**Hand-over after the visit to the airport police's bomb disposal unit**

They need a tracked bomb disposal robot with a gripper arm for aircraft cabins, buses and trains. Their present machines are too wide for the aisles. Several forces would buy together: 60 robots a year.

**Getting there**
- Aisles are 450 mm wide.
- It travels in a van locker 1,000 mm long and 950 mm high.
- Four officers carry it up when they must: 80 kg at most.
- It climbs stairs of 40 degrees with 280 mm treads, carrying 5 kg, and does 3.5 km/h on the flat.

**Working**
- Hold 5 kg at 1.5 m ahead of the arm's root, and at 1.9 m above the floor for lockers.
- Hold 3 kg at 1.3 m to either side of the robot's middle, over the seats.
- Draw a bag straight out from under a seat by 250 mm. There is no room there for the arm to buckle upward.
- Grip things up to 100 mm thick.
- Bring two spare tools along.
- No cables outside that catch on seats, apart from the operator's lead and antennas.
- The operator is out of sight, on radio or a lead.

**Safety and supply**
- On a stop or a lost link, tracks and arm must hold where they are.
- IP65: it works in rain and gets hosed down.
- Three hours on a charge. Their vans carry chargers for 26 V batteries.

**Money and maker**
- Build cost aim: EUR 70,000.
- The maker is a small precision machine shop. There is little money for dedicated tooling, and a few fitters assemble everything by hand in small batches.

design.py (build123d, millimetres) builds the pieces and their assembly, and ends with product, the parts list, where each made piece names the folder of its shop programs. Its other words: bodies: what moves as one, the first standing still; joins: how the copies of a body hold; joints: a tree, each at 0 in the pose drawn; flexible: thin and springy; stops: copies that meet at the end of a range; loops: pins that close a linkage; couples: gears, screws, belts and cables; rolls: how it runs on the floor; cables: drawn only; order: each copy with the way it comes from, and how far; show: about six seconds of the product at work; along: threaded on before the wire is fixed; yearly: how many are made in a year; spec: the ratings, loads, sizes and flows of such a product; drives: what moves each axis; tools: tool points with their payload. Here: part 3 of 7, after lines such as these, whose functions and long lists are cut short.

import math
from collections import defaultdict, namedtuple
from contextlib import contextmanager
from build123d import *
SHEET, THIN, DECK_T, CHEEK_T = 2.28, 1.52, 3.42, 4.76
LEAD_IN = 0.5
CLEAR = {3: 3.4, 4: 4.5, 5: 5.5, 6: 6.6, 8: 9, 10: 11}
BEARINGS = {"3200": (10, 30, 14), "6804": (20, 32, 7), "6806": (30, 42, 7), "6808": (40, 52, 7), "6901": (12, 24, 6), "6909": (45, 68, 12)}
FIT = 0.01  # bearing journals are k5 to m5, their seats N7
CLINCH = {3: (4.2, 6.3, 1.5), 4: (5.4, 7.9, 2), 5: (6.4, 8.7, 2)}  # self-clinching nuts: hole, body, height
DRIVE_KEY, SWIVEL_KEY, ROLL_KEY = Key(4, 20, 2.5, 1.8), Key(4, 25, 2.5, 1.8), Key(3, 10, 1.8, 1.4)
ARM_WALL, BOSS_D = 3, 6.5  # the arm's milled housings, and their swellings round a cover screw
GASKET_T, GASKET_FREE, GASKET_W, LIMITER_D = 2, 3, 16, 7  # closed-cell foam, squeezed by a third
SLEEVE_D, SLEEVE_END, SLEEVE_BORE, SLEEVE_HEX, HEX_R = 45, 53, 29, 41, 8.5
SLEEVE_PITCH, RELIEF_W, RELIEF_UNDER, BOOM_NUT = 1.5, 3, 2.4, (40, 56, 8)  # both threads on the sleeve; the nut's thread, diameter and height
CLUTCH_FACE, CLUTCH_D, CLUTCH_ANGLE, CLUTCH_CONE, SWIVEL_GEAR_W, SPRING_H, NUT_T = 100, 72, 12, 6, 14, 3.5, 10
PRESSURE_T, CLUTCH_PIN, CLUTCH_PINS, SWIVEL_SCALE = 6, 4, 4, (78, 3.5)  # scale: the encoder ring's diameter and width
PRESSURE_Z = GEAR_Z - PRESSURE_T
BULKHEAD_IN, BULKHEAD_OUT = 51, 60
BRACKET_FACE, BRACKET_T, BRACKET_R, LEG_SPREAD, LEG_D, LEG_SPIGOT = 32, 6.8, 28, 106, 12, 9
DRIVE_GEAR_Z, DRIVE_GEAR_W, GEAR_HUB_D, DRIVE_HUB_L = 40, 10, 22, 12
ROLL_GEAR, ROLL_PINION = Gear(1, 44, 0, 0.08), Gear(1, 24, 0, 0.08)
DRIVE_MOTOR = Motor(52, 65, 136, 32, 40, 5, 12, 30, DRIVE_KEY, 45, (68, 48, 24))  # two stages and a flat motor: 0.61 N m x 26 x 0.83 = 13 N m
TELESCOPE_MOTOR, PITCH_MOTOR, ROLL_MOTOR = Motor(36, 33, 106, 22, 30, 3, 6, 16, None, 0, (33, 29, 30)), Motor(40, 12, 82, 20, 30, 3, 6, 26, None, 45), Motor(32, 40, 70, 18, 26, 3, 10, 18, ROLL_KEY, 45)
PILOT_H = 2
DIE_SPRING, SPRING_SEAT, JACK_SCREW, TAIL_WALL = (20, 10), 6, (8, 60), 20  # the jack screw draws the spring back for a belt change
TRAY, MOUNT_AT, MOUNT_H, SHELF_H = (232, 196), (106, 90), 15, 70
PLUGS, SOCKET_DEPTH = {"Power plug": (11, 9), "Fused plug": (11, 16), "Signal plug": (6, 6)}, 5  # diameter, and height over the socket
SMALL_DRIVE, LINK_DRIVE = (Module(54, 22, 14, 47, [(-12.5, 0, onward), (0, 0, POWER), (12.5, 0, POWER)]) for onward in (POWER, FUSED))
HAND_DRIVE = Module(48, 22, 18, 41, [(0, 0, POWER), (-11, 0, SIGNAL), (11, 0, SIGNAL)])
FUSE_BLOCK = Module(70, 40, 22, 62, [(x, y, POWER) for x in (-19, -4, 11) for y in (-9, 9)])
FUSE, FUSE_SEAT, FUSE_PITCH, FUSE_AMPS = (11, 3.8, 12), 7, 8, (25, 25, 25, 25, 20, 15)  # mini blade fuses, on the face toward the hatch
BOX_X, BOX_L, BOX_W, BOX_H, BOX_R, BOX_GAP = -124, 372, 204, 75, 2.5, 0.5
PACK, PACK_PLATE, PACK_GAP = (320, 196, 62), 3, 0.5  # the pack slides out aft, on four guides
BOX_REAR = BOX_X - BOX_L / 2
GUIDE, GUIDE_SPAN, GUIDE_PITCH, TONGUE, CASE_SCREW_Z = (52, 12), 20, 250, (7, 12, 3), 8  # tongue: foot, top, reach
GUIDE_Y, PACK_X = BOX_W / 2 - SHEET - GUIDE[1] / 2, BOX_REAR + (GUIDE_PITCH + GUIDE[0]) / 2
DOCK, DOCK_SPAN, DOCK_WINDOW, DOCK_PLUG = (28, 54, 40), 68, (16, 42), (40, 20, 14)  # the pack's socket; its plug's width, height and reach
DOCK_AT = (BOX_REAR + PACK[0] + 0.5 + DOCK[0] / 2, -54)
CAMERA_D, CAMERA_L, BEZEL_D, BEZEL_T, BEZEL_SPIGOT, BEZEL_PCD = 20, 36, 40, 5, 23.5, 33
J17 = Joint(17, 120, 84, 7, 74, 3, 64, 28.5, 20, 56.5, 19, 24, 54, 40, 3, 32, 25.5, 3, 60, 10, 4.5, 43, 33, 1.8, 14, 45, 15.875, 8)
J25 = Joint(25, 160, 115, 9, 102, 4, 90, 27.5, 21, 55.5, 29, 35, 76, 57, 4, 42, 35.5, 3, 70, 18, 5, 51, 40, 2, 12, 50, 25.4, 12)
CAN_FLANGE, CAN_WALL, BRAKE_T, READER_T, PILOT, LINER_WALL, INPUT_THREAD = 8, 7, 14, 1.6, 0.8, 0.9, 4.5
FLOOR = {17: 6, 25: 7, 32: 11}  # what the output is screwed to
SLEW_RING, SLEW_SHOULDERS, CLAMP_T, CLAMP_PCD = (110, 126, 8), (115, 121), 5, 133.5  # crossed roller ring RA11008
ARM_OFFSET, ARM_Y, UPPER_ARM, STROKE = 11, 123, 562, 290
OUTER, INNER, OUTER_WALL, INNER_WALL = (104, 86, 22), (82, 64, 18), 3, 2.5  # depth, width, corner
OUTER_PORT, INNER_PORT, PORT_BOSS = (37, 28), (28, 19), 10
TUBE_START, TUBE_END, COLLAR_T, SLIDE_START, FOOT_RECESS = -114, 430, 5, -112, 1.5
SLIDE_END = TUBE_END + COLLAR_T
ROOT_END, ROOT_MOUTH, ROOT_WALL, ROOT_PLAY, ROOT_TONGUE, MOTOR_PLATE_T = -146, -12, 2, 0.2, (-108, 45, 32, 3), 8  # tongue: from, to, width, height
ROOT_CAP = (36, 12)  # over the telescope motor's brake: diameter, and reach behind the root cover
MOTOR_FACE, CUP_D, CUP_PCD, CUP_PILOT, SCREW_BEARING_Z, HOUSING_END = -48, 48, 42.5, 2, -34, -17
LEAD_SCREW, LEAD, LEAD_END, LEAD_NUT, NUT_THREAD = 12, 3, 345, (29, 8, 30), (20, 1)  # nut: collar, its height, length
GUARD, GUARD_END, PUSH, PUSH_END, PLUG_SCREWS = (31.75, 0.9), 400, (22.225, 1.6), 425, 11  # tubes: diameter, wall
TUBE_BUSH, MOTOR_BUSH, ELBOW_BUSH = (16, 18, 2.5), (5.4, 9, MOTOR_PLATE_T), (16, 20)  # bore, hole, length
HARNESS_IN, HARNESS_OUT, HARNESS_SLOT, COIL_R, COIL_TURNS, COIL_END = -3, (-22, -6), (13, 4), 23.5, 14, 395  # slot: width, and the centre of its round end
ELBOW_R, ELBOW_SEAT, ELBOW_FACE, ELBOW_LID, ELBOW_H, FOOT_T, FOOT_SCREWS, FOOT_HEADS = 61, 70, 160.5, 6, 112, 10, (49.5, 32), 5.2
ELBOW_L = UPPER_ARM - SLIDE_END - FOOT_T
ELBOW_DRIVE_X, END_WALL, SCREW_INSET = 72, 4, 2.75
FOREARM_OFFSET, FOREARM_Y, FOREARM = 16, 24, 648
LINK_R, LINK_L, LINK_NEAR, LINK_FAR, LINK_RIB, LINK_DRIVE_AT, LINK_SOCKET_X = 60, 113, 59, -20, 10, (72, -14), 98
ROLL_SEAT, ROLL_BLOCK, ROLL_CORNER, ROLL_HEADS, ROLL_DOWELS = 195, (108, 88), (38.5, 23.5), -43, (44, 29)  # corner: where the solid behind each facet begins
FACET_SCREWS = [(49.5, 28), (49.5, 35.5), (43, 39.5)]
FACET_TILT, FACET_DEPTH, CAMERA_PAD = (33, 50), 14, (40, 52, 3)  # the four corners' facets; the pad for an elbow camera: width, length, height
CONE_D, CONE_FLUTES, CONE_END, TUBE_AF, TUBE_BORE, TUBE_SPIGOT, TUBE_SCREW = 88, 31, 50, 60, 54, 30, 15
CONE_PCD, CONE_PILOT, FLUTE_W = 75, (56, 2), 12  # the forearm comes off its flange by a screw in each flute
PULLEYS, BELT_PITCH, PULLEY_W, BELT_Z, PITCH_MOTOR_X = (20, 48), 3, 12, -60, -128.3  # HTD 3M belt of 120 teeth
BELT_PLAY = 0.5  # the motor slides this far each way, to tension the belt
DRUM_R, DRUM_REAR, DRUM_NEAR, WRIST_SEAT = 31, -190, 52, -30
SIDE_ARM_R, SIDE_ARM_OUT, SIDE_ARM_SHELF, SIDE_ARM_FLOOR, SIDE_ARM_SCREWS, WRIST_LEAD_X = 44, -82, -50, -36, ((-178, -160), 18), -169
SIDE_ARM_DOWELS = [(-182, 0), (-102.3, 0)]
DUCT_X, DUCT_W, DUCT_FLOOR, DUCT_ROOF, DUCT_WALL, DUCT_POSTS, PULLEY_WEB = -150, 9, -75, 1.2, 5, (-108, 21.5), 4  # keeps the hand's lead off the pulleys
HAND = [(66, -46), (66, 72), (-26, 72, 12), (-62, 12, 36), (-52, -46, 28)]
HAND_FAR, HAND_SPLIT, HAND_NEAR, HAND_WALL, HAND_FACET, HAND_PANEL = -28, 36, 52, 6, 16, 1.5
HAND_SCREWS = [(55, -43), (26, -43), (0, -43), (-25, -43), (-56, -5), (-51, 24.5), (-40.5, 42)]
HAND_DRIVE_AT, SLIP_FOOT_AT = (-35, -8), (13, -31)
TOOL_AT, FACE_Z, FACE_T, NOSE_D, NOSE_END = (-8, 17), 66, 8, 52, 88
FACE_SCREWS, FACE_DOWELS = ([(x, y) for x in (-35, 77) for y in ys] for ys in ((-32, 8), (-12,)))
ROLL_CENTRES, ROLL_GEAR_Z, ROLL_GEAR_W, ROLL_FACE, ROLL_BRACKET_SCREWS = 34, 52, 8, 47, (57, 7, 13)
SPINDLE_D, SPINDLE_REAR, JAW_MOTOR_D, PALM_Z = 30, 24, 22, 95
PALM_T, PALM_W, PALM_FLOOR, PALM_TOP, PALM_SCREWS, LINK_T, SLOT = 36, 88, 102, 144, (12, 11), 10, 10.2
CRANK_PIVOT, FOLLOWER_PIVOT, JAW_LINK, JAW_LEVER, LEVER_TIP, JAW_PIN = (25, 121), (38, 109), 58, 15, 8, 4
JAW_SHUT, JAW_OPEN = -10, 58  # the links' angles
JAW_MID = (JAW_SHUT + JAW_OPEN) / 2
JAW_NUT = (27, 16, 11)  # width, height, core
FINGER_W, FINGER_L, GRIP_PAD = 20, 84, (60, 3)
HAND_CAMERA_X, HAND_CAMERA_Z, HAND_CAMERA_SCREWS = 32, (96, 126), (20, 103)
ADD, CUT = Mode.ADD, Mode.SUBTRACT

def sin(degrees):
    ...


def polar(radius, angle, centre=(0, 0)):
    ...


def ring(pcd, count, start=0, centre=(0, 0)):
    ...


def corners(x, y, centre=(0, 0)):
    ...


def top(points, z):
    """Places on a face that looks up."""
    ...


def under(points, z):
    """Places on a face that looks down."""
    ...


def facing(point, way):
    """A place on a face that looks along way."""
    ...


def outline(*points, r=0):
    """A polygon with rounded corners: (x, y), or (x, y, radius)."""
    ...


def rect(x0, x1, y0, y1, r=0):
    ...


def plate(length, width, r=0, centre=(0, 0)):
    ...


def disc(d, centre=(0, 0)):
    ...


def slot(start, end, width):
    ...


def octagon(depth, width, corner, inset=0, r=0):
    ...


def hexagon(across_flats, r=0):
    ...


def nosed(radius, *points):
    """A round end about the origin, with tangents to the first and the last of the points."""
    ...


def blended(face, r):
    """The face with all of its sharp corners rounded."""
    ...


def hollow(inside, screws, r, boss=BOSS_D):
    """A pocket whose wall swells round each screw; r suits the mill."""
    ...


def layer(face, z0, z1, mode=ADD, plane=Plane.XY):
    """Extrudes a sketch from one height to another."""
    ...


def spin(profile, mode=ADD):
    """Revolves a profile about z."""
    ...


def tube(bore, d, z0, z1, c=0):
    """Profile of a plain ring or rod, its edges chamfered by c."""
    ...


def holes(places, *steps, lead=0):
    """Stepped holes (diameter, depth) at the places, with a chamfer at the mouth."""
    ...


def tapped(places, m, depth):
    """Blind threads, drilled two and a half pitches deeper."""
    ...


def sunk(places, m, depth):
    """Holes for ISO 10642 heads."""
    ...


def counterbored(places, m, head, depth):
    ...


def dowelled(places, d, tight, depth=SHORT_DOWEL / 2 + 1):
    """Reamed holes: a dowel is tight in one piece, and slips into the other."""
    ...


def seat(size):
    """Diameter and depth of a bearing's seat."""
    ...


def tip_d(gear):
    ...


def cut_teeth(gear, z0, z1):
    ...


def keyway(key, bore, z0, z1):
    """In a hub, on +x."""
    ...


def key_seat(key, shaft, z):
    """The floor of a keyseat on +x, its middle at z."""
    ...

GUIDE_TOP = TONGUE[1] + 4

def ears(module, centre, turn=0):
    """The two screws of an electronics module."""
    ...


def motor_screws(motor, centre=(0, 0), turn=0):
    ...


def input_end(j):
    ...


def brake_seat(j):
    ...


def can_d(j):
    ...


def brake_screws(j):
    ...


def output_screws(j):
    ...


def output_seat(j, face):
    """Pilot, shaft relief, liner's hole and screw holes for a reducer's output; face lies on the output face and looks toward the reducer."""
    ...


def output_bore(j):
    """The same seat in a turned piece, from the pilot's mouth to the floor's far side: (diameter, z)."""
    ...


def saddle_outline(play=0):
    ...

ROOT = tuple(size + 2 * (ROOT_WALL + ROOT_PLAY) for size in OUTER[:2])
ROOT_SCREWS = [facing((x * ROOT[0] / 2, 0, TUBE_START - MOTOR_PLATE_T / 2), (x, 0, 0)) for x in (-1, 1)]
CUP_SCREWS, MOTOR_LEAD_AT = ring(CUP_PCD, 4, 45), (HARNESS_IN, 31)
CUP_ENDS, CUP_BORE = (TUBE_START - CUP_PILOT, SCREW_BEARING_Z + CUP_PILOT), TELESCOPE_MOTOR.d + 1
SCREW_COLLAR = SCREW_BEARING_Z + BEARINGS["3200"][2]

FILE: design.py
# The motor's cup and the bearing's housing are centred on each other by the bearing, which takes the screw's thrust both ways
CUP_PROFILE = [
    (CUP_BORE, CUP_ENDS[0], 0.3), (CUP_D, CUP_ENDS[0], 0.3), (CUP_D, CUP_ENDS[1], 0.3), (BEARINGS["3200"][1] + 0.02, CUP_ENDS[1], 0.3), (BEARINGS["3200"][1] + 0.02, SCREW_BEARING_Z),
    (TELESCOPE_MOTOR.pilot + 0.02, SCREW_BEARING_Z), (TELESCOPE_MOTOR.pilot + 0.02, MOTOR_FACE, LEAD_IN), (CUP_BORE, MOTOR_FACE)]
GUARD_SPIGOT = GUARD[0] - 2 * GUARD[1] - 0.15
HOUSING_PROFILE = [
    (seat("3200")[0], CUP_ENDS[1], LEAD_IN), (CUP_D, CUP_ENDS[1], 0.3), (CUP_D, HOUSING_END, 0.3), (GUARD_SPIGOT, HOUSING_END), (GUARD_SPIGOT, HOUSING_END + 14, LEAD_IN), (24, HOUSING_END + 14), (24, SCREW_COLLAR), (seat("3200")[0], SCREW_COLLAR)]


def make_motor_flange():
    with BuildPart() as cup:
        spin(CUP_PROFILE)
        counterbored(top(motor_screws(TELESCOPE_MOTOR), CUP_ENDS[1]), 3, CUP_ENDS[1] - MOTOR_FACE - 7, CUP_ENDS[1] - MOTOR_FACE)
        tapped(top(CUP_SCREWS, CUP_ENDS[1]) + under(CUP_SCREWS, CUP_ENDS[0]), 3, 11)
    return cup.part


def make_bearing_housing():
    with BuildPart() as housing:
        spin(HOUSING_PROFILE)
        holes(top(CUP_SCREWS, HOUSING_END), (CLEAR[3], HOUSING_END - CUP_ENDS[1]))
    return housing.part


def make_guard_tube():
    """Keeps the coiled harness off the screw, the nut and the push tube."""
    with BuildPart() as guard:
        spin(tube(GUARD[0] - 2 * GUARD[1], GUARD[0], HOUSING_END, GUARD_END))
    return guard.part


PLUG_SPAN = (PUSH_END - 12, SLIDE_END + FOOT_RECESS)
PLUG_THREAD, PLUG_RELIEF = (PLUG_SPAN[0], PUSH_END - 2, NUT_THREAD[1]), (NUT_THREAD[0] - 1.6, PUSH_END - 2, PUSH_END)
PLUG_PROFILE = [(0, PLUG_SPAN[0]), (NUT_THREAD[0], PLUG_SPAN[0], 0.8), (NUT_THREAD[0], PUSH_END), (22, PUSH_END), (22, PLUG_SPAN[1], 0.3), (0, PLUG_SPAN[1])]


def make_push_tube():
    with BuildPart() as push:
        spin(tube(PUSH[0] - 2 * PUSH[1], PUSH[0], LEAD_NUT[1], PUSH_END))
        holes(under([(0, 0)], LEAD_NUT[1]), (NUT_THREAD[0], LEAD_NUT[2] - LEAD_NUT[1] + 2))
        holes(top([(0, 0)], PUSH_END), (NUT_THREAD[0], PUSH_END - PLUG_SPAN[0] + 2))
    return push.part


def make_tube_plug():
    with BuildPart() as plug:
        spin(PLUG_PROFILE)
        spin(tube(PLUG_RELIEF[0], NUT_THREAD[0] + 1, *PLUG_RELIEF[1:]), CUT)
        tapped(top(ring(PLUG_SCREWS, 2, 90), PLUG_SPAN[1]), 4, 9)
    return plug.part


def make_root_cover():
    """A sleeve over the tube's tail, with a tongue along its back."""
    x, end, (start, tip, width, height) = ROOT[0] / 2, ROOT_END, ROOT_TONGUE
    with BuildPart() as cover:
        for wall, mode in ((0, ADD), (ROOT_WALL, CUT)):
            side = outline((x - wall, ROOT_MOUTH), (wall - x, ROOT_MOUTH), (wall - x, end + 22 + wall / 2), (26 - x + wall / 2, end + wall), (x - 16 - wall / 2, end + wall), (x - wall, end + 14 + wall / 2))
            prism = Solid.extrude(octagon(*OUTER, wall - ROOT_WALL - ROOT_PLAY, 4 - wall).moved(Location((0, 0, end))), (0, 0, ROOT_MOUTH - end))
            add(prism & Solid.extrude(Plane.XZ.offset(-ROOT[1]) * side, (0, -2 * ROOT[1], 0)), mode=mode)
        layer(disc(ROOT_CAP[0]), end - ROOT_CAP[1], end + 1)
        layer(disc(ROOT_CAP[0] - 2 * ROOT_WALL), end - ROOT_CAP[1] + ROOT_WALL, end + ROOT_WALL + 1, CUT)
        layer(rect(-width / 2, width / 2, start, tip, 8), x - ROOT_WALL, x + height, plane=Plane.YZ)
        layer(saddle_outline(0.5), -ROOT[1], 0.3 - OUTER[1] / 2, CUT, Plane((-ARM_OFFSET, 0, 0), x_dir=(0, 0, -1), z_dir=(0, -1, 0)))
        holes(ROOT_SCREWS, (CLEAR[4], ROOT_WALL))
    return cover.part


# ---------------------------------------------------------------- Elbow and forearm

FOOT_HOLES, FOOT_DOWELS = corners(*FOOT_SCREWS), ring(2 * FOOT_SCREWS[0], 2)
ELBOW_SCREWS = [polar(ELBOW_R - SCREW_INSET, a) for a in (100, 140, 180, 220, 260)] + [(x, s * (ELBOW_R - SCREW_INSET - x * (ELBOW_R - ELBOW_H / 2) / ELBOW_L)) for x in (32, 72, 102) for s in (-1, 1)]
ELBOW_EARS = ears(SMALL_DRIVE, (ELBOW_DRIVE_X, 0), 90)
ELBOW_PORT = facing((ELBOW_L, HARNESS_OUT[0], ARM_Y - HARNESS_OUT[1]), (1, 0, 0))


def elbow_outline():
    return nosed(ELBOW_R, (ELBOW_L, -ELBOW_H / 2, 2), (ELBOW_L, ELBOW_H / 2, 2))


def elbow_room():
    """The corners at the foot stay full for its screws."""
    h, x = ELBOW_H / 2 - ARM_WALL + 0.5, ELBOW_L - 13
    half = [(x, h, 8.5), (x, h - 11, 1), (ELBOW_L - END_WALL, h - 18, 8.5)]
    return hollow(nosed(ELBOW_R - ARM_WALL, *[(u, -v, r) for u, v, r in half], *half[::-1]), ELBOW_SCREWS, 8.2)


def make_elbow_foot():
    face = SLIDE_END + FOOT_T
    with BuildPart() as foot:
        layer(rect(-ELBOW_H / 2, ELBOW_H / 2, ARM_Y - ELBOW_FACE - ELBOW_LID, ARM_Y - ELBOW_SEAT, 2), SLIDE_END, face)
        layer(octagon(*INNER[:2], INNER[2] - 2.5, -0.15, 5), SLIDE_END, SLIDE_END + FOOT_RECESS, CUT)  # takes the tube's four flats
        for y0, y1 in ((-38, -14), (14, 47)):
            layer(rect(-20, 20, y0, y1, 5), face - 6, face, CUT)  # lightening
        counterbored(top(corners(*INNER_PORT), face), 5, FOOT_HEADS, FOOT_T)
        counterbored(top(ring(PLUG_SCREWS, 2, 90), face), 4, 4.4, FOOT_T)
        counterbored(under(FOOT_HOLES, SLIDE_END), 5, 5.4, FOOT_T)
        holes(top([HARNESS_OUT], face), (16, FOOT_T))
        dowelled(top(FOOT_DOWELS, face), 4, True, FOOT_T)
    return foot.part


def make_elbow_housing():
    floor, ear = ELBOW_SEAT + J25.seat, SMALL_DRIVE.span / 2
    with BuildPart() as housing:
        layer(elbow_outline(), ELBOW_SEAT, ELBOW_FACE)
        layer(elbow_room(), floor, ELBOW_FACE, CUT)
        for y0, y1 in ((-50, -ear - 3.5), (3.5 - ear, ear - 3.5), (ear + 3.5, 50)):
            layer(rect(60, ELBOW_L - 14, y0, y1, 7), ELBOW_SEAT, floor - 2.5, CUT)
        holes(under([(0, 0)], ELBOW_SEAT), (J25.body, J25.seat), lead=LEAD_IN)
        holes(under(ring(J25.pcd, 12), ELBOW_SEAT), (CLEAR[4], J25.seat))
        tapped(top(ELBOW_EARS, floor), 3, 7)
        tapped(top(ELBOW_SCREWS, ELBOW_FACE), 3, 8)
        tapped([facing((ELBOW_L, y, ARM_Y + z), (1, 0, 0)) for y, z in FOOT_HOLES], 5, 9)
        dowelled([facing((ELBOW_L, y, ARM_Y), (1, 0, 0)) for y, _ in FOOT_DOWELS], 4, False)
        holes([ELBOW_PORT], (ELBOW_BUSH[1], END_WALL))  # the harness
    return housing.part


def cover(face, screws):
    with BuildPart() as lid:
        layer(face, 0, THIN)
        holes(top(screws, THIN), (CLEAR[3], THIN))
    return lid.part


def make_elbow_cover():
    """Hollow, so that the harness bends into the joint's bore clear of the rotor."""
    with BuildPart() as lid:
        layer(elbow_outline(), 0, ELBOW_LID)
        layer(elbow_room(), 0, ELBOW_LID - 1.5, CUT)
        holes(top(ELBOW_SCREWS, ELBOW_LID), (CLEAR[3], ELBOW_LID))
    return lid.part


LINK_SEAT = ELBOW_SEAT - J25.out
LINK_TOP, LINK_LOW = FOREARM_OFFSET + ROLL_BLOCK[0] / 2, FOREARM_OFFSET - ROLL_BLOCK[0] / 2
LINK_BOSSES = [polar(LINK_R - SCREW_INSET, a) for a in (100, 152, 208, 265)] + [(50, 62.5), (58, -46.5)]
LINK_SCREWS = LINK_BOSSES + [(LINK_L - 11, LINK_TOP - 4), (LINK_L - 11, LINK_LOW + 1.5)]
LINK_SOCKET = facing((LINK_SOCKET_X, LINK_TOP, FOREARM_Y), (0, 1, 0))
ROLL_SCREWS = [p for spot in FACET_SCREWS for p in corners(*spot)]
ROLL_DOWELS_XY = [(s * ROLL_DOWELS[0], ROLL_DOWELS[1]) for s in (-1, 1)]


def link_outline():
    return nosed(LINK_R, (LINK_L, LINK_LOW), (LINK_L, LINK_TOP), (LINK_L - 26, LINK_TOP, 40))


def link_end(points):
    """Places on the link's end face, from the roll housing's x and y."""
    return [facing((LINK_L, FOREARM_OFFSET + y, FOREARM_Y + z), (1, 0, 0)) for y, z in points]


def make_elbow_link():
    floor, end = LINK_SEAT - FLOOR[25], LINK_L - END_WALL
    room = nosed(LINK_R - ARM_WALL, (LINK_L - 13, LINK_LOW + 0.5, 8.5), (LINK_L - 13, LINK_LOW + 14, 1), (end, LINK_LOW + 21, 8.5), (end, LINK_TOP - 14, 8.5), (LINK_L - 22, LINK_TOP - 14, 1), (LINK_L - 29, LINK_TOP - ARM_WALL - 0.5, 8.5))
    with BuildPart() as link:
        layer(link_outline(), LINK_FAR, LINK_NEAR)
        layer(rect(LINK_L - LINK_RIB, LINK_L, LINK_LOW + 1.5, LINK_TOP), LINK_NEAR, FOREARM_Y + ROLL_BLOCK[1] / 2)  # closes the roll housing
        layer(hollow(room, LINK_BOSSES, 8.2), LINK_FAR, floor, CUT)
        layer(outline((58, -41), (89, -37), (89, -8, 1), (106, -8), (106, 54), (38, 54), (59, 22, 50), r=8.2), floor, LINK_NEAR - 2.5, CUT)  # lightening
        holes(top([(0, 0)], LINK_NEAR), (J25.flange - 3, LINK_NEAR - LINK_SEAT - PILOT))
        output_seat(J25, Location((0, 0, LINK_SEAT)))
        tapped(under(ears(LINK_DRIVE, LINK_DRIVE_AT), floor), 3, 5)
        tapped(under(LINK_SCREWS, LINK_FAR), 3, 8)
        tapped(link_end(ROLL_SCREWS), 3, 7)
        dowelled(link_end(ROLL_DOWELS_XY), 4, True)
        holes(link_end([(0, 0)]), (60, END_WALL))  # the harness
        holes([LINK_SOCKET], (12, 9), (11, 14))
    return link.part


def make_link_cover():
    return cover(link_outline(), LINK_SCREWS)


def facets():
    """For each front corner of the roll housing: the turn that lays its facet level, and the facet's plane."""
    found = []
    for sx, sy in corners(1, 1):
        tilt = (sy * FACET_TILT[0], -sx * FACET_TILT[1], 0)
        normal = (Rot(*tilt).inverse() * Pos(0, 0, 1)).position
        found.append((tilt, Plane(Vector(sx * ROLL_BLOCK[0] / 2, sy * ROLL_BLOCK[1] / 2) - normal * FACET_DEPTH, z_dir=normal)))
    return found


def make_roll_housing():
    rear, (x, y), (u, v) = LINK_L - ROLL_SEAT, [size / 2 - ARM_WALL for size in ROLL_BLOCK], ROLL_CORNER
    quarter, half = [(x, v, 8.2), (u, v, 3), (u, y, 8.2)], CAMERA_PAD[0] / 2
    flank = [(x, half + 10, 0), (x + ARM_WALL, half + 10, 0), (x + ARM_WALL, half + 4, 8.2), (x + ARM_WALL + CAMERA_PAD[2], half, 1)]  # the pad's flanks slope
    with BuildPart() as housing:
        layer(plate(*ROLL_BLOCK, 9), rear, 0)
        layer(outline(*[(a, -b, r) for a, b, r in flank], *flank[::-1]), rear, rear + CAMERA_PAD[1])
        layer(outline(*[(sx * a, sy * b, r) for sx, sy in corners(1, 1) for a, b, r in quarter[::sx * sy]]), rear, -J17.seat, CUT)
        holes(top([(0, 0)], 0), (J17.body, J17.seat), lead=LEAD_IN)
        holes(top(ring(J17.pcd, 12), 0), (CLEAR[3], J17.seat))
        counterbored(top(ROLL_SCREWS, 0), 3, -ROLL_HEADS, -rear)
        dowelled(under(ROLL_DOWELS_XY, rear), 4, False)
        for _, plane in facets():
            layer(disc(80), 0, 2 * FACET_DEPTH, CUT, plane)
    return housing.part


CONE_START = J17.out + FLOOR[17]
CONE_SCREWS, CONE_DOWELS = ring(CONE_PCD, 4, 45), ring(CONE_PCD, 2)
ROLL_FLANGE_PROFILE = [
    (J17.body + 2, 11), (J17.body + 2, J17.out - PILOT), *output_bore(J17), (CONE_PILOT[0] - 7, CONE_START), (CONE_PILOT[0] - 7, CONE_START + CONE_PILOT[1]),
    (CONE_PILOT[0] - 0.04, CONE_START + CONE_PILOT[1], LEAD_IN), (CONE_PILOT[0] - 0.04, CONE_START), (CONE_D, CONE_START), (CONE_D, 11, LEAD_IN)]
CONE_PROFILE = [
    (CONE_PILOT[0], CONE_START, LEAD_IN), (CONE_PILOT[0], CONE_END - 10), (TUBE_BORE - 8, CONE_END - 2), (TUBE_BORE - 8, CONE_END + TUBE_SPIGOT),
    (TUBE_BORE - 0.2, CONE_END + TUBE_SPIGOT, LEAD_IN), (TUBE_BORE - 0.2, CONE_END), (TUBE_AF + 6, CONE_END), (CONE_D, CONE_START + 1), (CONE_D, CONE_START)]


def make_roll_flange():
    with BuildPart() as flange:
        spin(ROLL_FLANGE_PROFILE)
        holes(top(output_screws(J17), CONE_START), (CLEAR[3], FLOOR[17]))
        tapped(top(CONE_SCREWS, CONE_START), 5, 9)
        dowelled(top(CONE_DOWELS, CONE_START), 4, True)
    return flange.part

def round_the_tube(radius, z):
    return [facing((*polar(radius, a), z), (*polar(1, a), 0)) for a in range(0, 360, 90)]


def make_forearm_cone():
    with BuildPart() as cone:
        spin(CONE_PROFILE)
        with PolarLocations(0, 4, 45):
            add(Solid.extrude(slot((CONE_PCD / 2, 0), (CONE_D / 2, 0), FLUTE_W).moved(Location((0, 0, CONE_FLUTES))), (0, 0, CONE_END - CONE_FLUTES)), mode=CUT)
        holes(top(CONE_SCREWS, CONE_FLUTES), (CLEAR[5], CONE_FLUTES - CONE_START))
        dowelled(under(CONE_DOWELS, CONE_START), 4, False)
        holes(round_the_tube(TUBE_BORE / 2, CONE_END + TUBE_SCREW), (4, 5))
    return cone.part


FOREARM_END = FOREARM + DRUM_REAR - ROLL_SEAT


def forearm_section():
    return octagon(TUBE_AF, TUBE_AF, TUBE_AF * (1 - math.sqrt(0.5)), r=1) - disc(TUBE_BORE)


def make_forearm_tube():
    with BuildPart() as forearm:
        layer(forearm_section(), CONE_END, FOREARM_END)
        holes(round_the_tube(TUBE_AF / 2, CONE_END + TUBE_SCREW) + round_the_tube(TUBE_AF / 2, FOREARM_END - TUBE_SCREW), (CLEAR[4], 5))
    return forearm.part


# ---------------------------------------------------------------- Wrist

DRUM_FACE = DRUM_NEAR - THIN
DRUM_SCREWS = [polar(DRUM_R - SCREW_INSET, a, (x, 0)) for x, angles in ((PITCH_MOTOR_X, (-75, 0, 75)), (DRUM_REAR + DRUM_R, (100, 145, 215, 260))) for a in angles]
SIDE_ARM_HOLES = [(x, s * SIDE_ARM_SCREWS[1]) for x in SIDE_ARM_SCREWS[0] for s in (-1, 1)]
DRUM_SPIGOT = Plane((DRUM_REAR, 0, 0), x_dir=(0, 1, 0), z_dir=(-1, 0, 0))
DUCT_SCREWS = [(DUCT_POSTS[0], s * DUCT_POSTS[1]) for s in (-1, 1)]
CASE_SCREWS = [polar(SIDE_ARM_R - SCREW_INSET, a) for a in (-85, 0, 85)] + [(x, s * (DRUM_R - SCREW_INSET)) for x in (-170, -92) for s in (-1, 1)]


def drum_outline(inset=0):
    return slot((DRUM_REAR + DRUM_R, 0), (PITCH_MOTOR_X, 0), 2 * (DRUM_R - inset))


def make_wrist_drum():
    with BuildPart() as drum:
        layer(drum_outline(), WRIST_SEAT, DRUM_FACE)
        layer(rect(DRUM_REAR, DRUM_REAR + DRUM_R, -DRUM_R, DRUM_R), WRIST_SEAT, TUBE_AF / 2)
        layer(disc(TUBE_BORE - 0.2), 0, TUBE_SPIGOT, plane=DRUM_SPIGOT)
        layer(hollow(drum_outline(ARM_WALL), DRUM_SCREWS, 8.2), WRIST_SEAT + 14, DRUM_FACE, CUT)
        layer(disc(20), -9, TUBE_SPIGOT, CUT, DRUM_SPIGOT)
        layer(disc(TUBE_BORE - 9), 0, TUBE_SPIGOT, CUT, DRUM_SPIGOT)
        holes(under([(PITCH_MOTOR_X, 0)], WRIST_SEAT), (PITCH_MOTOR.d + 2, 14))
        holes(under([(WRIST_LEAD_X, 0)], WRIST_SEAT), (13, 14))
        tapped(under(SIDE_ARM_HOLES, WRIST_SEAT), 5, 11.5)
        dowelled(under(SIDE_ARM_DOWELS, WRIST_SEAT), 4, False)
        tapped(top(DRUM_SCREWS, DRUM_FACE), 3, 8)
        holes([DRUM_SPIGOT.location * p for p in round_the_tube(TUBE_BORE / 2, TUBE_SCREW)], (4, 6))
    return drum.part


def make_drum_cover():
    return cover(drum_outline(), DRUM_SCREWS)


def side_arm_outline(inset=0):
    return blended(rect(DRUM_REAR + inset, 0, inset - DRUM_R, DRUM_R - inset, 7) + disc(2 * (SIDE_ARM_R - inset)), 15)


def make_wrist_arm():
    h = DRUM_R - BOSS_D
    with BuildPart() as arm:
        layer(side_arm_outline(), SIDE_ARM_OUT, WRIST_SEAT)
        layer(hollow(side_arm_outline(ARM_WALL), CASE_SCREWS, 6.5), SIDE_ARM_OUT, SIDE_ARM_SHELF, CUT)
        layer(rect(DRUM_REAR + ARM_WALL + 1, PITCH_MOTOR_X - 24, -h, h, 7), SIDE_ARM_SHELF, SIDE_ARM_FLOOR, CUT)
        layer(rect(SIDE_ARM_DOWELS[1][0] + 6, -42, -h, h, 7), SIDE_ARM_SHELF, WRIST_SEAT - 2.5, CUT)
        holes(top([(0, 0)], WRIST_SEAT), (J17.body, WRIST_SEAT - SIDE_ARM_SHELF), lead=LEAD_IN)
        holes(top([(PITCH_MOTOR_X, 0)], WRIST_SEAT), (PITCH_MOTOR.d + 2, WRIST_SEAT - SIDE_ARM_SHELF - 4), (PITCH_MOTOR.pilot + 2 * BELT_PLAY, WRIST_SEAT - SIDE_ARM_SHELF))
        holes(under(motor_screws(PITCH_MOTOR, (PITCH_MOTOR_X, 0)), SIDE_ARM_SHELF), (CLEAR[3] + BELT_PLAY, 4))
        holes(top(SIDE_ARM_HOLES, WRIST_SEAT), (CLEAR[5], WRIST_SEAT - SIDE_ARM_FLOOR))
        dowelled(top(SIDE_ARM_DOWELS, WRIST_SEAT), 4, True)
        holes(top([(WRIST_LEAD_X, 0)], WRIST_SEAT), (13, WRIST_SEAT - SIDE_ARM_FLOOR))
        tapped(top(ring(J17.pcd, 12), WRIST_SEAT), 3, 10)
        tapped(under(CASE_SCREWS, SIDE_ARM_OUT) + under(DUCT_SCREWS, SIDE_ARM_SHELF), 3, 8)
    return arm.part


def make_belt_cover():
    return cover(side_arm_outline(), CASE_SCREWS)


def make_cable_duct():
    """A channel that the belt cover closes, on two posts; its round end fits over the wrist's liner."""
    roof, (x, y) = DUCT_FLOOR + DUCT_ROOF, DUCT_POSTS
    lane = lambda wall: rect(DUCT_X, 0, -DUCT_W / 2 - wall, DUCT_W / 2 + wall) + disc(J17.liner + 4 + 2 * wall)
    with BuildPart() as duct:
        layer(lane(DUCT_WALL), SIDE_ARM_OUT + 0.3, roof)
        layer(slot((x, -y), (x, y), 7), DUCT_FLOOR - 3, roof)
        for post in DUCT_SCREWS:
            layer(disc(7, post), roof, SIDE_ARM_SHELF)
        layer(lane(0), SIDE_ARM_OUT, DUCT_FLOOR, CUT)
        holes(top([(0, 0)], roof), (J17.liner + 0.6, DUCT_ROOF))
        holes(top(DUCT_SCREWS, SIDE_ARM_SHELF), (CLEAR[3], SIDE_ARM_SHELF - DUCT_FLOOR + 3))
    return duct.part


HAND_SEAT = WRIST_SEAT + J17.out
HAND_FLOOR = HAND_SEAT + FLOOR[17]
HAND_FRONT = HAND[1][1]


def hand_room(*front):
    """front: the corners along the side that faces forward. The walls' ends stay full for the face's screws."""
    low = HAND[0][1] + ARM_WALL
    side = front[-1][1]
    room = outline((FACE_Z + 20, low + HAND_WALL - ARM_WALL), *front, (0.6 * side - 65.7, side, 8.5), (-58.8, 11.4, 33), (-49.4, low, 25), (40, low, 9), (50, low + HAND_WALL - ARM_WALL, 9))
    return hollow(room, HAND_SCREWS[1:], 8.2)


def on_the_face(points):
    return [facing((FACE_Z, TOOL_AT[0] + x, TOOL_AT[1] + y), (1, 0, 0)) for x, y in points]


def make_gripper_body():
    front, (over_recess, beside_recess) = HAND_FRONT - HAND_WALL, ears(HAND_DRIVE, HAND_DRIVE_AT, 90)
    with BuildPart() as body:
        layer(outline(*HAND), HAND_FAR, HAND_SPLIT)
        layer(hand_room((FACE_Z + 20, front), (50, front, 9), (40, HAND_FRONT - ARM_WALL, 9)), HAND_FLOOR, HAND_SPLIT, CUT)
        layer(outline((FACE_Z + 20, -40), (FACE_Z + 20, front), (-14, front, 7), (-14, 46.5, 7), (46.5, 46.5, 44), (46.5, -40, 7)), HAND_FAR + 3, HAND_FLOOR, CUT)
        holes(under([(0, 0)], HAND_FAR), (J17.flange + 2, HAND_SEAT - PILOT - HAND_FAR), lead=LEAD_IN)
        output_seat(J17, Location((0, 0, HAND_SEAT), (180, 0, 0)))
        holes(top([over_recess, SLIP_FOOT_AT], HAND_FLOOR), (3, FLOOR[17] + PILOT))
        tapped(top([beside_recess], HAND_FLOOR), 3, 7)
        tapped(top(HAND_SCREWS, HAND_SPLIT), 3, 6)
        tapped(on_the_face(FACE_SCREWS), 3, 10)
        dowelled(on_the_face(FACE_DOWELS), 3, False)
    return body.part


def make_gripper_lid():
    with BuildPart() as lid:
        layer(outline(*HAND), HAND_SPLIT, HAND_NEAR)
        layer(outline((58, -38), (58, 51), (-27, 51), (-53, 9.5, 28), (-45, -38, 20), r=4), HAND_NEAR, HAND_NEAR + HAND_PANEL)
        layer(hand_room((FACE_Z + 20, HAND_FRONT - HAND_FACET - 1)), HAND_SPLIT, HAND_NEAR - 2, CUT)
        layer(outline((HAND_FRONT, HAND_SPLIT + 1), (HAND_FRONT, HAND_NEAR), (HAND_FRONT - HAND_FACET + 1, HAND_NEAR)), -FACE_Z, FACE_Z, CUT, Plane.YZ)
        holes(top(HAND_SCREWS, HAND_NEAR), (CLEAR[3], HAND_NEAR - HAND_SPLIT))
    return lid.part


# ---------------------------------------------------------------- Gripper

ROLL_MOTOR_XY = (ROLL_CENTRES, 0)
ROLL_BRACKET_HOLES, ROLL_BRACKET_DOWELS = ([(ROLL_BRACKET_SCREWS[0], s * y) for s in (-1, 1)] for y in ROLL_BRACKET_SCREWS[1:])
PALM_DOWELS = ring(40, 2, 90)


def make_gripper_face():
    x0, x1, y0, y1 = HAND[0][1] - TOOL_AT[0], HAND_FRONT - TOOL_AT[0], HAND_FAR - TOOL_AT[1], HAND_NEAR - TOOL_AT[1]
    with BuildPart() as face:
        layer(outline((x0, y0), (x1, y0), (x1, y1 - HAND_FACET + 1), (x1 - HAND_FACET + 1, y1), (x0, y1), r=1), FACE_Z, FACE_Z + FACE_T)
        layer(disc(NOSE_D), FACE_Z + FACE_T, NOSE_END)
        holes(under([(0, 0)], FACE_Z), seat("6806"), (38, NOSE_END - FACE_Z), lead=LEAD_IN)
        holes(top([(0, 0)], NOSE_END), seat("6806"), lead=LEAD_IN)
        holes(top(FACE_SCREWS, FACE_Z + FACE_T), (CLEAR[3], FACE_T))
        holes(top(ROLL_BRACKET_HOLES, FACE_Z + FACE_T), (4, FACE_T))
        dowelled(under(FACE_DOWELS + ROLL_BRACKET_DOWELS, FACE_Z), 3, True, FACE_T)
    return face.part


def make_roll_bracket():
    x = ROLL_BRACKET_SCREWS[0]
    with BuildPart() as bracket:
        layer(nosed(16.5, (x + 5 - ROLL_CENTRES, -16.5, 3), (x + 5 - ROLL_CENTRES, 16.5, 3)).moved(Location(ROLL_MOTOR_XY)), ROLL_FACE, ROLL_FACE + 4)
        layer(rect(x - 5, x + 5, -16.5, 16.5, 3), ROLL_FACE, FACE_Z)
        holes(under([ROLL_MOTOR_XY], ROLL_FACE), (ROLL_MOTOR.pilot, 4), lead=0.3)
        sunk(top(motor_screws(ROLL_MOTOR, ROLL_MOTOR_XY), ROLL_FACE + 4), 3, 4)
        holes(top(ROLL_BRACKET_HOLES, FACE_Z), (CLEAR[4], FACE_Z - ROLL_FACE))
        dowelled(top(ROLL_BRACKET_DOWELS, FACE_Z), 3, False)
    return bracket.part


HUB_Z = ROLL_GEAR_Z + ROLL_GEAR_W
SET_Z = (HUB_Z + FACE_Z) / 2
SPINDLE_KEY_SEAT = key_seat(ROLL_KEY, SPINDLE_D, (ROLL_GEAR_Z + FACE_Z) / 2)
SPINDLE_PROFILE = [
    (JAW_MOTOR_D + 0.1, SPINDLE_REAR, LEAD_IN), (SPINDLE_D - 3, SPINDLE_REAR, LEAD_IN), (SPINDLE_D - 3, ROLL_GEAR_Z - 1), (SPINDLE_D + FIT, ROLL_GEAR_Z - 1, LEAD_IN), (SPINDLE_D + FIT, NOSE_END), (34, NOSE_END), (34, NOSE_END + 1),
    (48, NOSE_END + 1, LEAD_IN), (48, PALM_Z, LEAD_IN), (26.1, PALM_Z), (26.1, PALM_Z - 3), (JAW_MOTOR_D + 0.1, PALM_Z - 3)]


def make_roll_spindle():
    with BuildPart() as spindle:
        spin(SPINDLE_PROFILE)
        holes(top(corners(*PALM_SCREWS), PALM_Z), (4, PALM_Z - NOSE_END))
        dowelled(top(PALM_DOWELS, PALM_Z), 3, True, PALM_Z - NOSE_END)
        layer(rect(0, 30, -2.5, 2.5), PALM_Z - 3, PALM_Z, CUT)  # the camera's lead
        layer(slot((0, 0), (10.5, 0), 5), PALM_Z - 6, PALM_Z, CUT)
        layer(plate(ROLL_KEY.length, ROLL_KEY.width, ROLL_KEY.width / 2), 0, ROLL_KEY.width, CUT, SPINDLE_KEY_SEAT)
    return spindle.part


def hubbed_profile(gear, bore, hub, end):
    return [(bore, ROLL_GEAR_Z, LEAD_IN), (tip_d(gear), ROLL_GEAR_Z), (tip_d(gear), HUB_Z), (hub, HUB_Z), (hub, end, LEAD_IN), (bore, end, 0.3)]


ROLL_GEAR_PROFILE, ROLL_PINION_PROFILE = hubbed_profile(ROLL_GEAR, SPINDLE_D + 0.04, 37, FACE_Z), hubbed_profile(ROLL_PINION, ROLL_MOTOR.shaft, 18, FACE_Z - 0.4)


def hubbed_gear(gear, profile):
    bore, hub = profile[0][0], profile[3][0]
    with BuildPart() as wheel:
        spin(profile)
        cut_teeth(gear, ROLL_GEAR_Z, HUB_Z)
        keyway(ROLL_KEY, round(bore), ROLL_GEAR_Z, FACE_Z)
        holes([facing((-hub / 2, 0, SET_Z), (-1, 0, 0))], (3, (hub - bore) / 2 + 1))
    return wheel.part


def make_roll_gear():
    return hubbed_gear(ROLL_GEAR, ROLL_GEAR_PROFILE)


def make_roll_pinion():
    return hubbed_gear(ROLL_PINION, ROLL_PINION_PROFILE)


def nut_z(angle):
    return CRANK_PIVOT[1] + JAW_LEVER * sin(angle - JAW_MID)


STOP_PIN_Z = round(nut_z(JAW_OPEN) + JAW_NUT[1] / 2 + JAW_PIN / 2, 1)
PALM_PINS = [(s * y, z) for y, z in (CRANK_PIVOT, FOLLOWER_PIVOT) for s in (-1, 1)] + [(0, STOP_PIN_Z)]
HAND_CAMERA_HOLES = [(s * HAND_CAMERA_SCREWS[0], HAND_CAMERA_SCREWS[1]) for s in (-1, 1)]


def make_palm():
    w, t = PALM_W / 2, PALM_T / 2
    with BuildPart() as palm:
        layer(outline((-w, PALM_Z, 3), (w, PALM_Z, 3), (w, 113, 6), (28, 130, 8), (7, PALM_TOP, 5), (-7, PALM_TOP, 5), (-28, 130, 8), (-w, 113, 6)), -t, t, plane=Plane.YZ)
        layer(plate(SLOT, 2 * PALM_W), PALM_FLOOR, PALM_TOP, CUT)
        holes([facing((t, y, z), (1, 0, 0)) for y, z in PALM_PINS], (JAW_PIN - 0.02, PALM_T))
        counterbored(top(corners(*PALM_SCREWS), PALM_TOP), 4, PALM_TOP - PALM_Z - 10, PALM_TOP - PALM_Z)
        holes(under([(0, 0)], PALM_Z), (CLEAR[8], PALM_FLOOR - PALM_Z))
        dowelled(under(PALM_DOWELS, PALM_Z), 3, False, PALM_FLOOR - PALM_Z)
        tapped([facing((t, y, z), (1, 0, 0)) for y, z in HAND_CAMERA_HOLES], 3, 7)
    return palm.part


def make_jaw_nut():
    w, h, core, groove = JAW_NUT[0] / 2, JAW_NUT[1] / 2, JAW_NUT[2] / 2, LEVER_TIP / 2 + 0.04
    half = [(w, -h), (w, -groove), (core, -groove, 2.5), (core, groove, 2.5), (w, groove), (w, h)]
    with BuildPart() as nut:
        layer(outline(*half, *[(-x, -y, *r) for x, y, *r in half]), -LINK_T / 2, LINK_T / 2)
        holes([facing((0, h, 0), (0, 1, 0))], (6, 2 * h))
    return nut.part


def make_follower_link():
    with BuildPart() as link:
        layer(rect(-4.5, 4.5, -4.5, JAW_LINK + 4.5, 4.5), -LINK_T / 2, LINK_T / 2)
        holes(top([(0, 0), (0, JAW_LINK)], LINK_T / 2), (JAW_PIN + 0.03, LINK_T))
    return link.part


def make_crank_link():
    lever = Location((0, 0), 180 + JAW_MID)
    arm = outline((0, -4), (6, -4), (10, -2.2), (JAW_LEVER, -2.2), (JAW_LEVER, 2.2), (10, 2.2), (6, 4), (0, 4)) + disc(LEVER_TIP, (JAW_LEVER, 0))
    with BuildPart() as link:
        layer(blended(outline((-4.5, 0), (4.5, 0), (4.5, JAW_LINK + 4.5, 4.5), (-4.5, JAW_LINK + 4.5, 4.5)) + disc(11) + arm.moved(lever), 1.7), -LINK_T / 2, LINK_T / 2)
        holes(top([(0, 0), (0, JAW_LINK)], LINK_T / 2), (JAW_PIN + 0.03, LINK_T))
    return link.part


KNUCKLE = (FOLLOWER_PIVOT[0] - CRANK_PIVOT[0], FOLLOWER_PIVOT[1] - CRANK_PIVOT[1])
FINGER_IN = round(GRIP_PAD[1] - CRANK_PIVOT[0] - JAW_LINK * sin(JAW_SHUT), 1)


def make_finger():
    with BuildPart() as finger:
        layer(outline((FINGER_IN, -3, 3), (KNUCKLE[0] - 3, KNUCKLE[1] - 7, 5), (KNUCKLE[0] + 7, KNUCKLE[1] - 3, 5), (KNUCKLE[0] + 4, KNUCKLE[1] + 10, 8), (0, 24, 20), (FINGER_IN + 6, FINGER_L, 3), (FINGER_IN, FINGER_L)), -FINGER_W / 2, FINGER_W / 2)
        layer(rect(-20, 30, -30, 8), -SLOT / 2, SLOT / 2, CUT)
        holes(top([(0, 0), KNUCKLE], FINGER_W / 2), (JAW_PIN - 0.02, FINGER_W))
    return finger.part


def make_grip_pad():
    with BuildPart() as pad:
        layer(plate(GRIP_PAD[0], FINGER_W, 3), 0, GRIP_PAD[1])
    return pad.part


def make_camera_block():
    x, y = PALM_T / 2, HAND_CAMERA_SCREWS[0] + 5
    with BuildPart() as block:
        layer(outline((x, -y), (x + 4, -y), (x + 4, -13, 3.5), (HAND_CAMERA_X + 13, -13, 4), (HAND_CAMERA_X + 13, 13, 4), (x + 4, 13, 3.5), (x + 4, y), (x, y)), *HAND_CAMERA_Z)
        holes(top([(HAND_CAMERA_X, 0)], HAND_CAMERA_Z[1]), (CAMERA_D + 0.1, HAND_CAMERA_Z[1] - HAND_CAMERA_Z[0]), lead=LEAD_IN)
        holes([facing((x + 4, u, v), (1, 0, 0)) for u, v in HAND_CAMERA_HOLES], (CLEAR[3], 4))
    return block.part


# ---------------------------------------------------------------- Bought parts


def turned(profile):
    with BuildPart() as part:
        spin(profile)
    return part.part


def make_screw(standard, m, length):
    """The origin lies under the head, or on top of a sunk or set screw; the shank points down."""
    tip = [(m, 0.1 * m - length), (0.8 * m, -length), (0, -length)]
    key = {"ISO4762": 0.8, "ISO4026": 0.5}.get(standard, 0.62) * m
    if standard == "ISO4762":
        d = {3: 5.5, 4: 7, 5: 8.5, 6: 10, 10: 16}[m]
        head = [(0, m), (d, m, 0.09 * m), (d, 0), (m, 0)]
    elif standard == "ISO7380":
        d = {3: 5.7, 4: 7.6, 5: 9.5, 6: 10.5}[m]
        head = [(0, 0.55 * m), (0.45 * d, 0.55 * m), (0.75 * d, 0.4 * m), (0.92 * d, 0.22 * m), (d, 0.08 * m), (d, 0), (m, 0)]
    elif standard == "ISO10642":
        head = [(0, 0), (2.24 * m, 0), (m, -0.62 * m)]
    elif standard == "TAPPING":
        head, tip, key = [(0, 2.4), (3.6, 2.4), (5.5, 1.4), (5.5, 0), (m, 0)], [(m, 2.3 - length), (0.6, -length), (0, -length)], 1.6
    else:
        head = [(0, 0), (m, 0)]
    with BuildPart() as screw:
        spin(head + tip)
        layer(hexagon(key), head[0][1] - 0.4 * m, head[0][1], CUT)
    return screw.part


def make_jack_screw():
    m, length = JACK_SCREW
    with BuildPart() as screw:
        layer(hexagon(13), 0, 5.3)
        spin([(0, 0), (m, 0), (m, -length, 0.8), (0, -length)])
    return screw.part


def make_nut(m, across_flats, height, collar=0):
    with BuildPart() as nut:
        layer(hexagon(across_flats), 0, height)
        spin([(0, 0), (across_flats, 0), (across_flats * 1.3, 0.12 * across_flats), (across_flats * 1.3, height - 0.12 * across_flats), (across_flats, height), (0, height)], Mode.INTERSECT)
        if collar:
            spin([(0, height), (across_flats - 1, height), (across_flats - 1, height + collar, 1), (0, height + collar)])
        holes(under([(0, 0)], 0), (m, height + collar))
    return nut.part


def make_ring(bore, d, height):
    return turned(tube(bore, d, 0, height))


def make_bush(bore, hole, length):
    """Of rubber, a little larger than its hole."""
    return make_ring(bore, hole + 0.1, length)


def make_inner_ring(size):
    bore, d, width = BEARINGS[size]
    return turned(tube(bore, bore + 0.32 * (d - bore), 0, width))


def make_outer_ring(size):
    bore, d, width = BEARINGS[size]
    split = bore + 0.32 * (d - bore) + 0.6
    return turned([(split, 0), (d, 0, 0.3), (d, width, 0.3), (split, width)])


def make_slew_ring(inner):
    bore, d, width = SLEW_RING
    return turned(tube(bore, (bore + d) / 2 - 0.5, 0, width, 0.3) if inner else tube((bore + d) / 2 + 0.5, d, 0, width, 0.3))


def make_lip_seal(bore, d, width):
    return turned([(bore, 1), (bore + 3, 0.5), (bore + 4, width - 2), (d - 3, width - 2), (d - 3, 0), (d, 0, 0.5), (d, width), (bore + 2, width), (bore, 2)])


def make_disc_spring():
    return turned([(46, 0), (71, SPRING_H - 2.5), (71, SPRING_H), (46, 2.5)])


def make_shaft_nut():
    with BuildPart() as nut:
        spin([(SLEEVE_D, 0), (65, 0), (65, NUT_T - 3), (56, NUT_T), (SLEEVE_D, NUT_T)])
        with PolarLocations(32.5, 4):
            Box(5, 6, 3 * NUT_T, mode=CUT)
    return nut.part


def make_boom_nut():
    with BuildPart() as nut:
        spin(tube(*BOOM_NUT[:2], 0, BOOM_NUT[2]))
        with PolarLocations(BOOM_NUT[1] / 2, 4):
            Box(6, 8, 3 * BOOM_NUT[2], mode=CUT)
    return nut.part


def make_o_ring(bore, cord):
    with BuildPart() as seal:
        Torus((bore + cord) / 2, cord / 2)
    return seal.part


def make_clinch_nut(m):
    hole, body, height = CLINCH[m]
    return turned([(m, -0.9), (hole, -0.9), (hole, 0), (body, 0), (body, height), (m, height)])


def make_blind_nut():
    hole, body, height = CLINCH[5]
    return turned([(5, -0.9), (hole, -0.9), (hole, 0), (body, 0), (body, height), (hole, height), (hole, 9), (0, 9), (0, 7.6), (5, 7.6)])


def make_grommet(hole, panel):
    return turned([(hole - 4, -2), (hole + 4, -2, 0.5), (hole + 4, 0), (hole, 0), (hole, panel), (hole + 4, panel), (hole + 4, panel + 2, 0.5), (hole - 4, panel + 2)])


def make_key(key):
    with BuildPart() as feather:
        layer(plate(key.length, key.width, key.width / 2), 0, key.width)
    return feather.part


def make_swivel_reader():
    with BuildPart() as reader:
        layer(rect(-10.5, 5, -4, 4, 1), 0, 4)
        layer(rect(-10.5, -4, -4, 4, 1), 4, PRESSURE_Z + SWIVEL_SCALE[1] - BULKHEAD_OUT)
        holes(top([(0, 0)], 4), (CLEAR[3], 4))
    return reader.part


def make_motor_case(motor):
    """A gear motor with its brake and encoder; the mounting face lies on z = 0."""
    can, cap, cap_l = motor.back or (motor.d - 3, motor.d - 7, 16)
    with BuildPart() as case:
        spin([(motor.shaft + 0.1, PILOT_H), (motor.pilot - 0.04, PILOT_H, 0.3), (motor.pilot - 0.04, 0), (motor.d, 0, 0.5), (motor.d, -motor.gearbox, 0.5), (can, -motor.gearbox), (can, cap_l - motor.length),
              (cap, cap_l - motor.length), (cap, -motor.length, 1), (0, -motor.length), (0, -10), (motor.shaft + 0.1, -10)])
        holes(top(motor_screws(motor), 0), (motor.screw, 2 * motor.screw))
    return case.part


def motor_key_seat(motor):
    return key_seat(motor.key, motor.shaft, motor.reach - motor.key.length / 2 - 1)


def make_motor_shaft(motor):
    with BuildPart() as shaft:
        end = motor.reach - (0.5 if motor is DRIVE_MOTOR else 0)
        spin(tube(0, motor.shaft, -10, end, 0.3))
        if key := motor.key:
            layer(plate(key.length, key.width - 0.02, key.width / 2 - 0.01), 0, key.width, CUT, motor_key_seat(motor))  # a P9 seat grips the key
        else:
            layer(rect(-motor.shaft, 0.5 - motor.shaft / 2, -motor.shaft, motor.shaft), PILOT_H + 2, end, CUT)
        if motor is DRIVE_MOTOR:
            spin(tube(0, motor.shaft + 4, PILOT_H + 0.5, DRIVE_GEAR_Z - BRACKET_FACE))
            holes(top([(0, 0)], end), (5, 12))
    return shaft.part


def flange_screws(j):
    return ring(j.pcd, 12)


def make_reducer_housing(j):
    with BuildPart() as housing:
        spin([(j.shaft + 0.1, -j.depth), (j.body - 0.04, -j.depth, LEAD_IN), (j.body - 0.04, 0), (j.flange, 0, LEAD_IN), (j.flange, j.flange_t, LEAD_IN), (j.body, j.flange_t), (j.body, j.out - 1, LEAD_IN),
              (j.out_d + 0.9, j.out - 1), (j.out_d + 0.9, 2), (j.shaft + 0.1, 2)])
        holes(top(flange_screws(j), j.flange_t), (CLEAR[j.screw], j.flange_t))
    return housing.part


def make_reducer_output(j):
    with BuildPart() as output:
        spin(tube(j.shaft + 0.1, j.out_d - 0.04, 2.3, j.out))
        holes(top(ring(j.out_pcd, 12), j.out), (j.out_screw, 1.5 * j.out_screw))
    return output.part


def make_reducer_input(j):
    with BuildPart() as shaft:
        spin([(j.bore, input_end(j)), (j.in_d, input_end(j)), (j.in_d, -j.depth - 0.4), (j.shaft, -j.depth - 0.4), (j.shaft, j.out + 1), (j.bore, j.out + 1)])
        holes(under(ring(j.in_pcd, 6), input_end(j)), (j.in_screw, INPUT_THREAD))
    return shaft.part


def stack_span(j):
    return input_end(j) - 5 - j.stack, input_end(j) - 5


def make_stator_stack(j):
    return turned(tube(j.gap_d, j.stator, *stack_span(j)))


def make_stator_windings(j):
    low, high = stack_span(j)
    with BuildPart() as windings:
        for z0, z1 in ((low - j.winding, low), (high, high + j.winding)):
            spin(tube(j.gap_d + 2.6, j.stator - 2 * j.rim, z0, z1, 1))
        with Locations((0, 0, low - j.winding), (0, 0, high + j.winding)), PolarLocations(j.stator / 2 - 5, 18):
            Box(14, 1, j.winding, mode=CUT)
    return windings.part


def make_rotor(j):
    low, high = stack_span(j)
    return turned(tube(j.rotor, j.gap_d - 1.2, low - 2, high + 2))


def lead_way(j):
    return j.stator / 2 - 4, 0


def make_brake_case(j):
    z, bore = brake_seat(j), j.rotor + 1
    with BuildPart() as case:
        spin([(bore, z), (can_d(j), z, LEAD_IN), (can_d(j), z - BRAKE_T, LEAD_IN), (bore, z - BRAKE_T), (bore, z - 5), (j.stator - 15, z - 5), (j.stator - 15, z - 2.6), (bore, z - 2.6)])
        holes(top(brake_screws(j), z), (CLEAR[3], BRAKE_T))
        holes(top([lead_way(j)], z), (5, BRAKE_T))
    return case.part


def make_brake_disc(j):
    z = brake_seat(j)
    with BuildPart() as rotor:
        spin(tube(j.bore, j.rotor, z - BRAKE_T, z + 2))
        spin(tube(j.bore, j.stator - 16, z - 4.8, z - 2.8))
        holes(top(ring(j.in_pcd, 6), z + 2), (j.in_screw + 0.2, BRAKE_T + 2))
    return rotor.part


def make_encoder_ring(j):
    z = brake_seat(j) - BRAKE_T
    with BuildPart() as scale:
        spin(tube(j.bore, j.rotor, z - 3, z))
        holes(top(ring(j.in_pcd, 6), z), (j.in_screw + 0.2, 3))
    return scale.part


def make_encoder_board(j):
    z = brake_seat(j) - BRAKE_T
    with BuildPart() as board:
        spin(tube(j.rotor + 1.5, can_d(j), z - READER_T, z))
        layer(plate(8, 5, 0, (0, j.rotor / 2 + 4)), z - READER_T - 1.4, z - READER_T)
        layer(plate(15, 5, 0, (0, -j.rotor / 2 - 4)), z - READER_T - 3, z - READER_T)  # a Wiegand wire counts the turns, also with the power off
        holes(top(brake_screws(j), z), (CLEAR[3], READER_T))
        holes(top([lead_way(j)], z), (5, READER_T))
    return board.part


def plug_section(d, play=0):
    """Round, with a flat that keys it."""
    return disc(d + play) & rect(-d, 0.35 * d + play / 2, -d, d)


def make_module(module):
    """A cased electronics unit on a foot with two ears, its keyed sockets on top."""
    body = module.span - 8
    with BuildPart() as unit:
        layer(plate(module.length, module.width, 2), 0, 2)
        layer(plate(body, module.width, 2), 2, module.height)
        for side in (-1, 1):
            layer(plate(body - 6, 3, 0, (0, side * module.width / 2)), 5, module.height - SOCKET_DEPTH - 1, CUT)
        for x, y, size in module.sockets:
            layer(plug_section(PLUGS[size][0] - 1).moved(Location((x, y))), module.height - SOCKET_DEPTH, module.height, CUT)
        holes(top(ears(module, (0, 0)), 2), (CLEAR[3], 2))
    return unit.part


FUSE_SEATS = [Plane(((k - (len(FUSE_AMPS) - 1) / 2) * FUSE_PITCH, FUSE_BLOCK.width / 2 - FUSE_SEAT, 9), x_dir=(0, 0, 1), z_dir=(0, 1, 0)) for k in range(len(FUSE_AMPS))]


def make_fuse_block():
    case = make_module(FUSE_BLOCK)
    with BuildPart() as block:
        add(case)
        for plane in FUSE_SEATS:
            layer(plate(FUSE[0] - 0.04, FUSE[1] - 0.04), 0, FUSE_SEAT, CUT, plane)
    return block.part


def make_fuse():
    with BuildPart() as fuse:
        layer(plate(*FUSE[:2]), 0, FUSE[2])
    return fuse.part


def make_plug(size):
    d, height = PLUGS[size]
    with BuildPart() as plug:
        spin([(0, 0), (d, 0), (d, height, 0.8), (0, height)])
        layer(plug_section(d - 1, 0.04), 0.5 - SOCKET_DEPTH, 0)
    return plug.part


def make_rubber_mount():
    return turned([(0, 5), (4, 5), (4, 0), (15, 0), (15, MOUNT_H), (4, MOUNT_H), (4, MOUNT_H + 10), (0, MOUNT_H + 10)])


def make_standoff():
    with BuildPart() as standoff:
        layer(hexagon(7), 0, SHELF_H)
        holes(top([(0, 0)], SHELF_H) + under([(0, 0)], 0), (4, 10))
    return standoff.part


DOCK_MOUTH = Plane((DOCK_AT[0] - DOCK[0] / 2, DOCK_AT[1], GASKET_T + DOCK[2] / 2), x_dir=(0, 1, 0), z_dir=(1, 0, 0))
THUMB_SCREWS = [facing((BOX_REAR - PACK_PLATE, s * GUIDE_Y, GUIDE_TOP / 2), (-1, 0, 0)) for s in (-1, 1)]


def make_battery():
    """With its end plate, handle and plug; z = 0 is the deck."""
    length, width, height = PACK
    waist, rear = GUIDE_Y - GUIDE[1] / 2 - 0.3, BOX_REAR - PACK_PLATE
    half = [(waist, PACK_GAP), (waist, TONGUE[0] - 0.3), (waist - TONGUE[2], TONGUE[0] - 0.3), (waist - TONGUE[2], TONGUE[1]), (waist, TONGUE[1]), (waist, GUIDE_TOP + 7), (width / 2, GUIDE_TOP + 7), (width / 2, PACK_GAP + height, 2)]
    with BuildPart() as pack:
        layer(outline(*half, *[(-y, *rest) for y, *rest in half[::-1]]), BOX_REAR, BOX_REAR + length, plane=Plane.YZ)
        layer(rect(-BOX_W / 2, BOX_W / 2, PACK_GAP, BOX_H, 3), rear, BOX_REAR, plane=Plane.YZ)
        layer(outline((rear, -55), (rear, 55), (rear - 26, 55, 10), (rear - 26, -55, 10)) - rect(rear - 20, rear + 5, -47, 47, 4), 20, 32)
        layer(plate(*DOCK_PLUG[:2], 6), -0.5, DOCK_PLUG[2], plane=DOCK_MOUTH)
        holes(THUMB_SCREWS, (CLEAR[5], PACK_PLATE))
    return pack.part
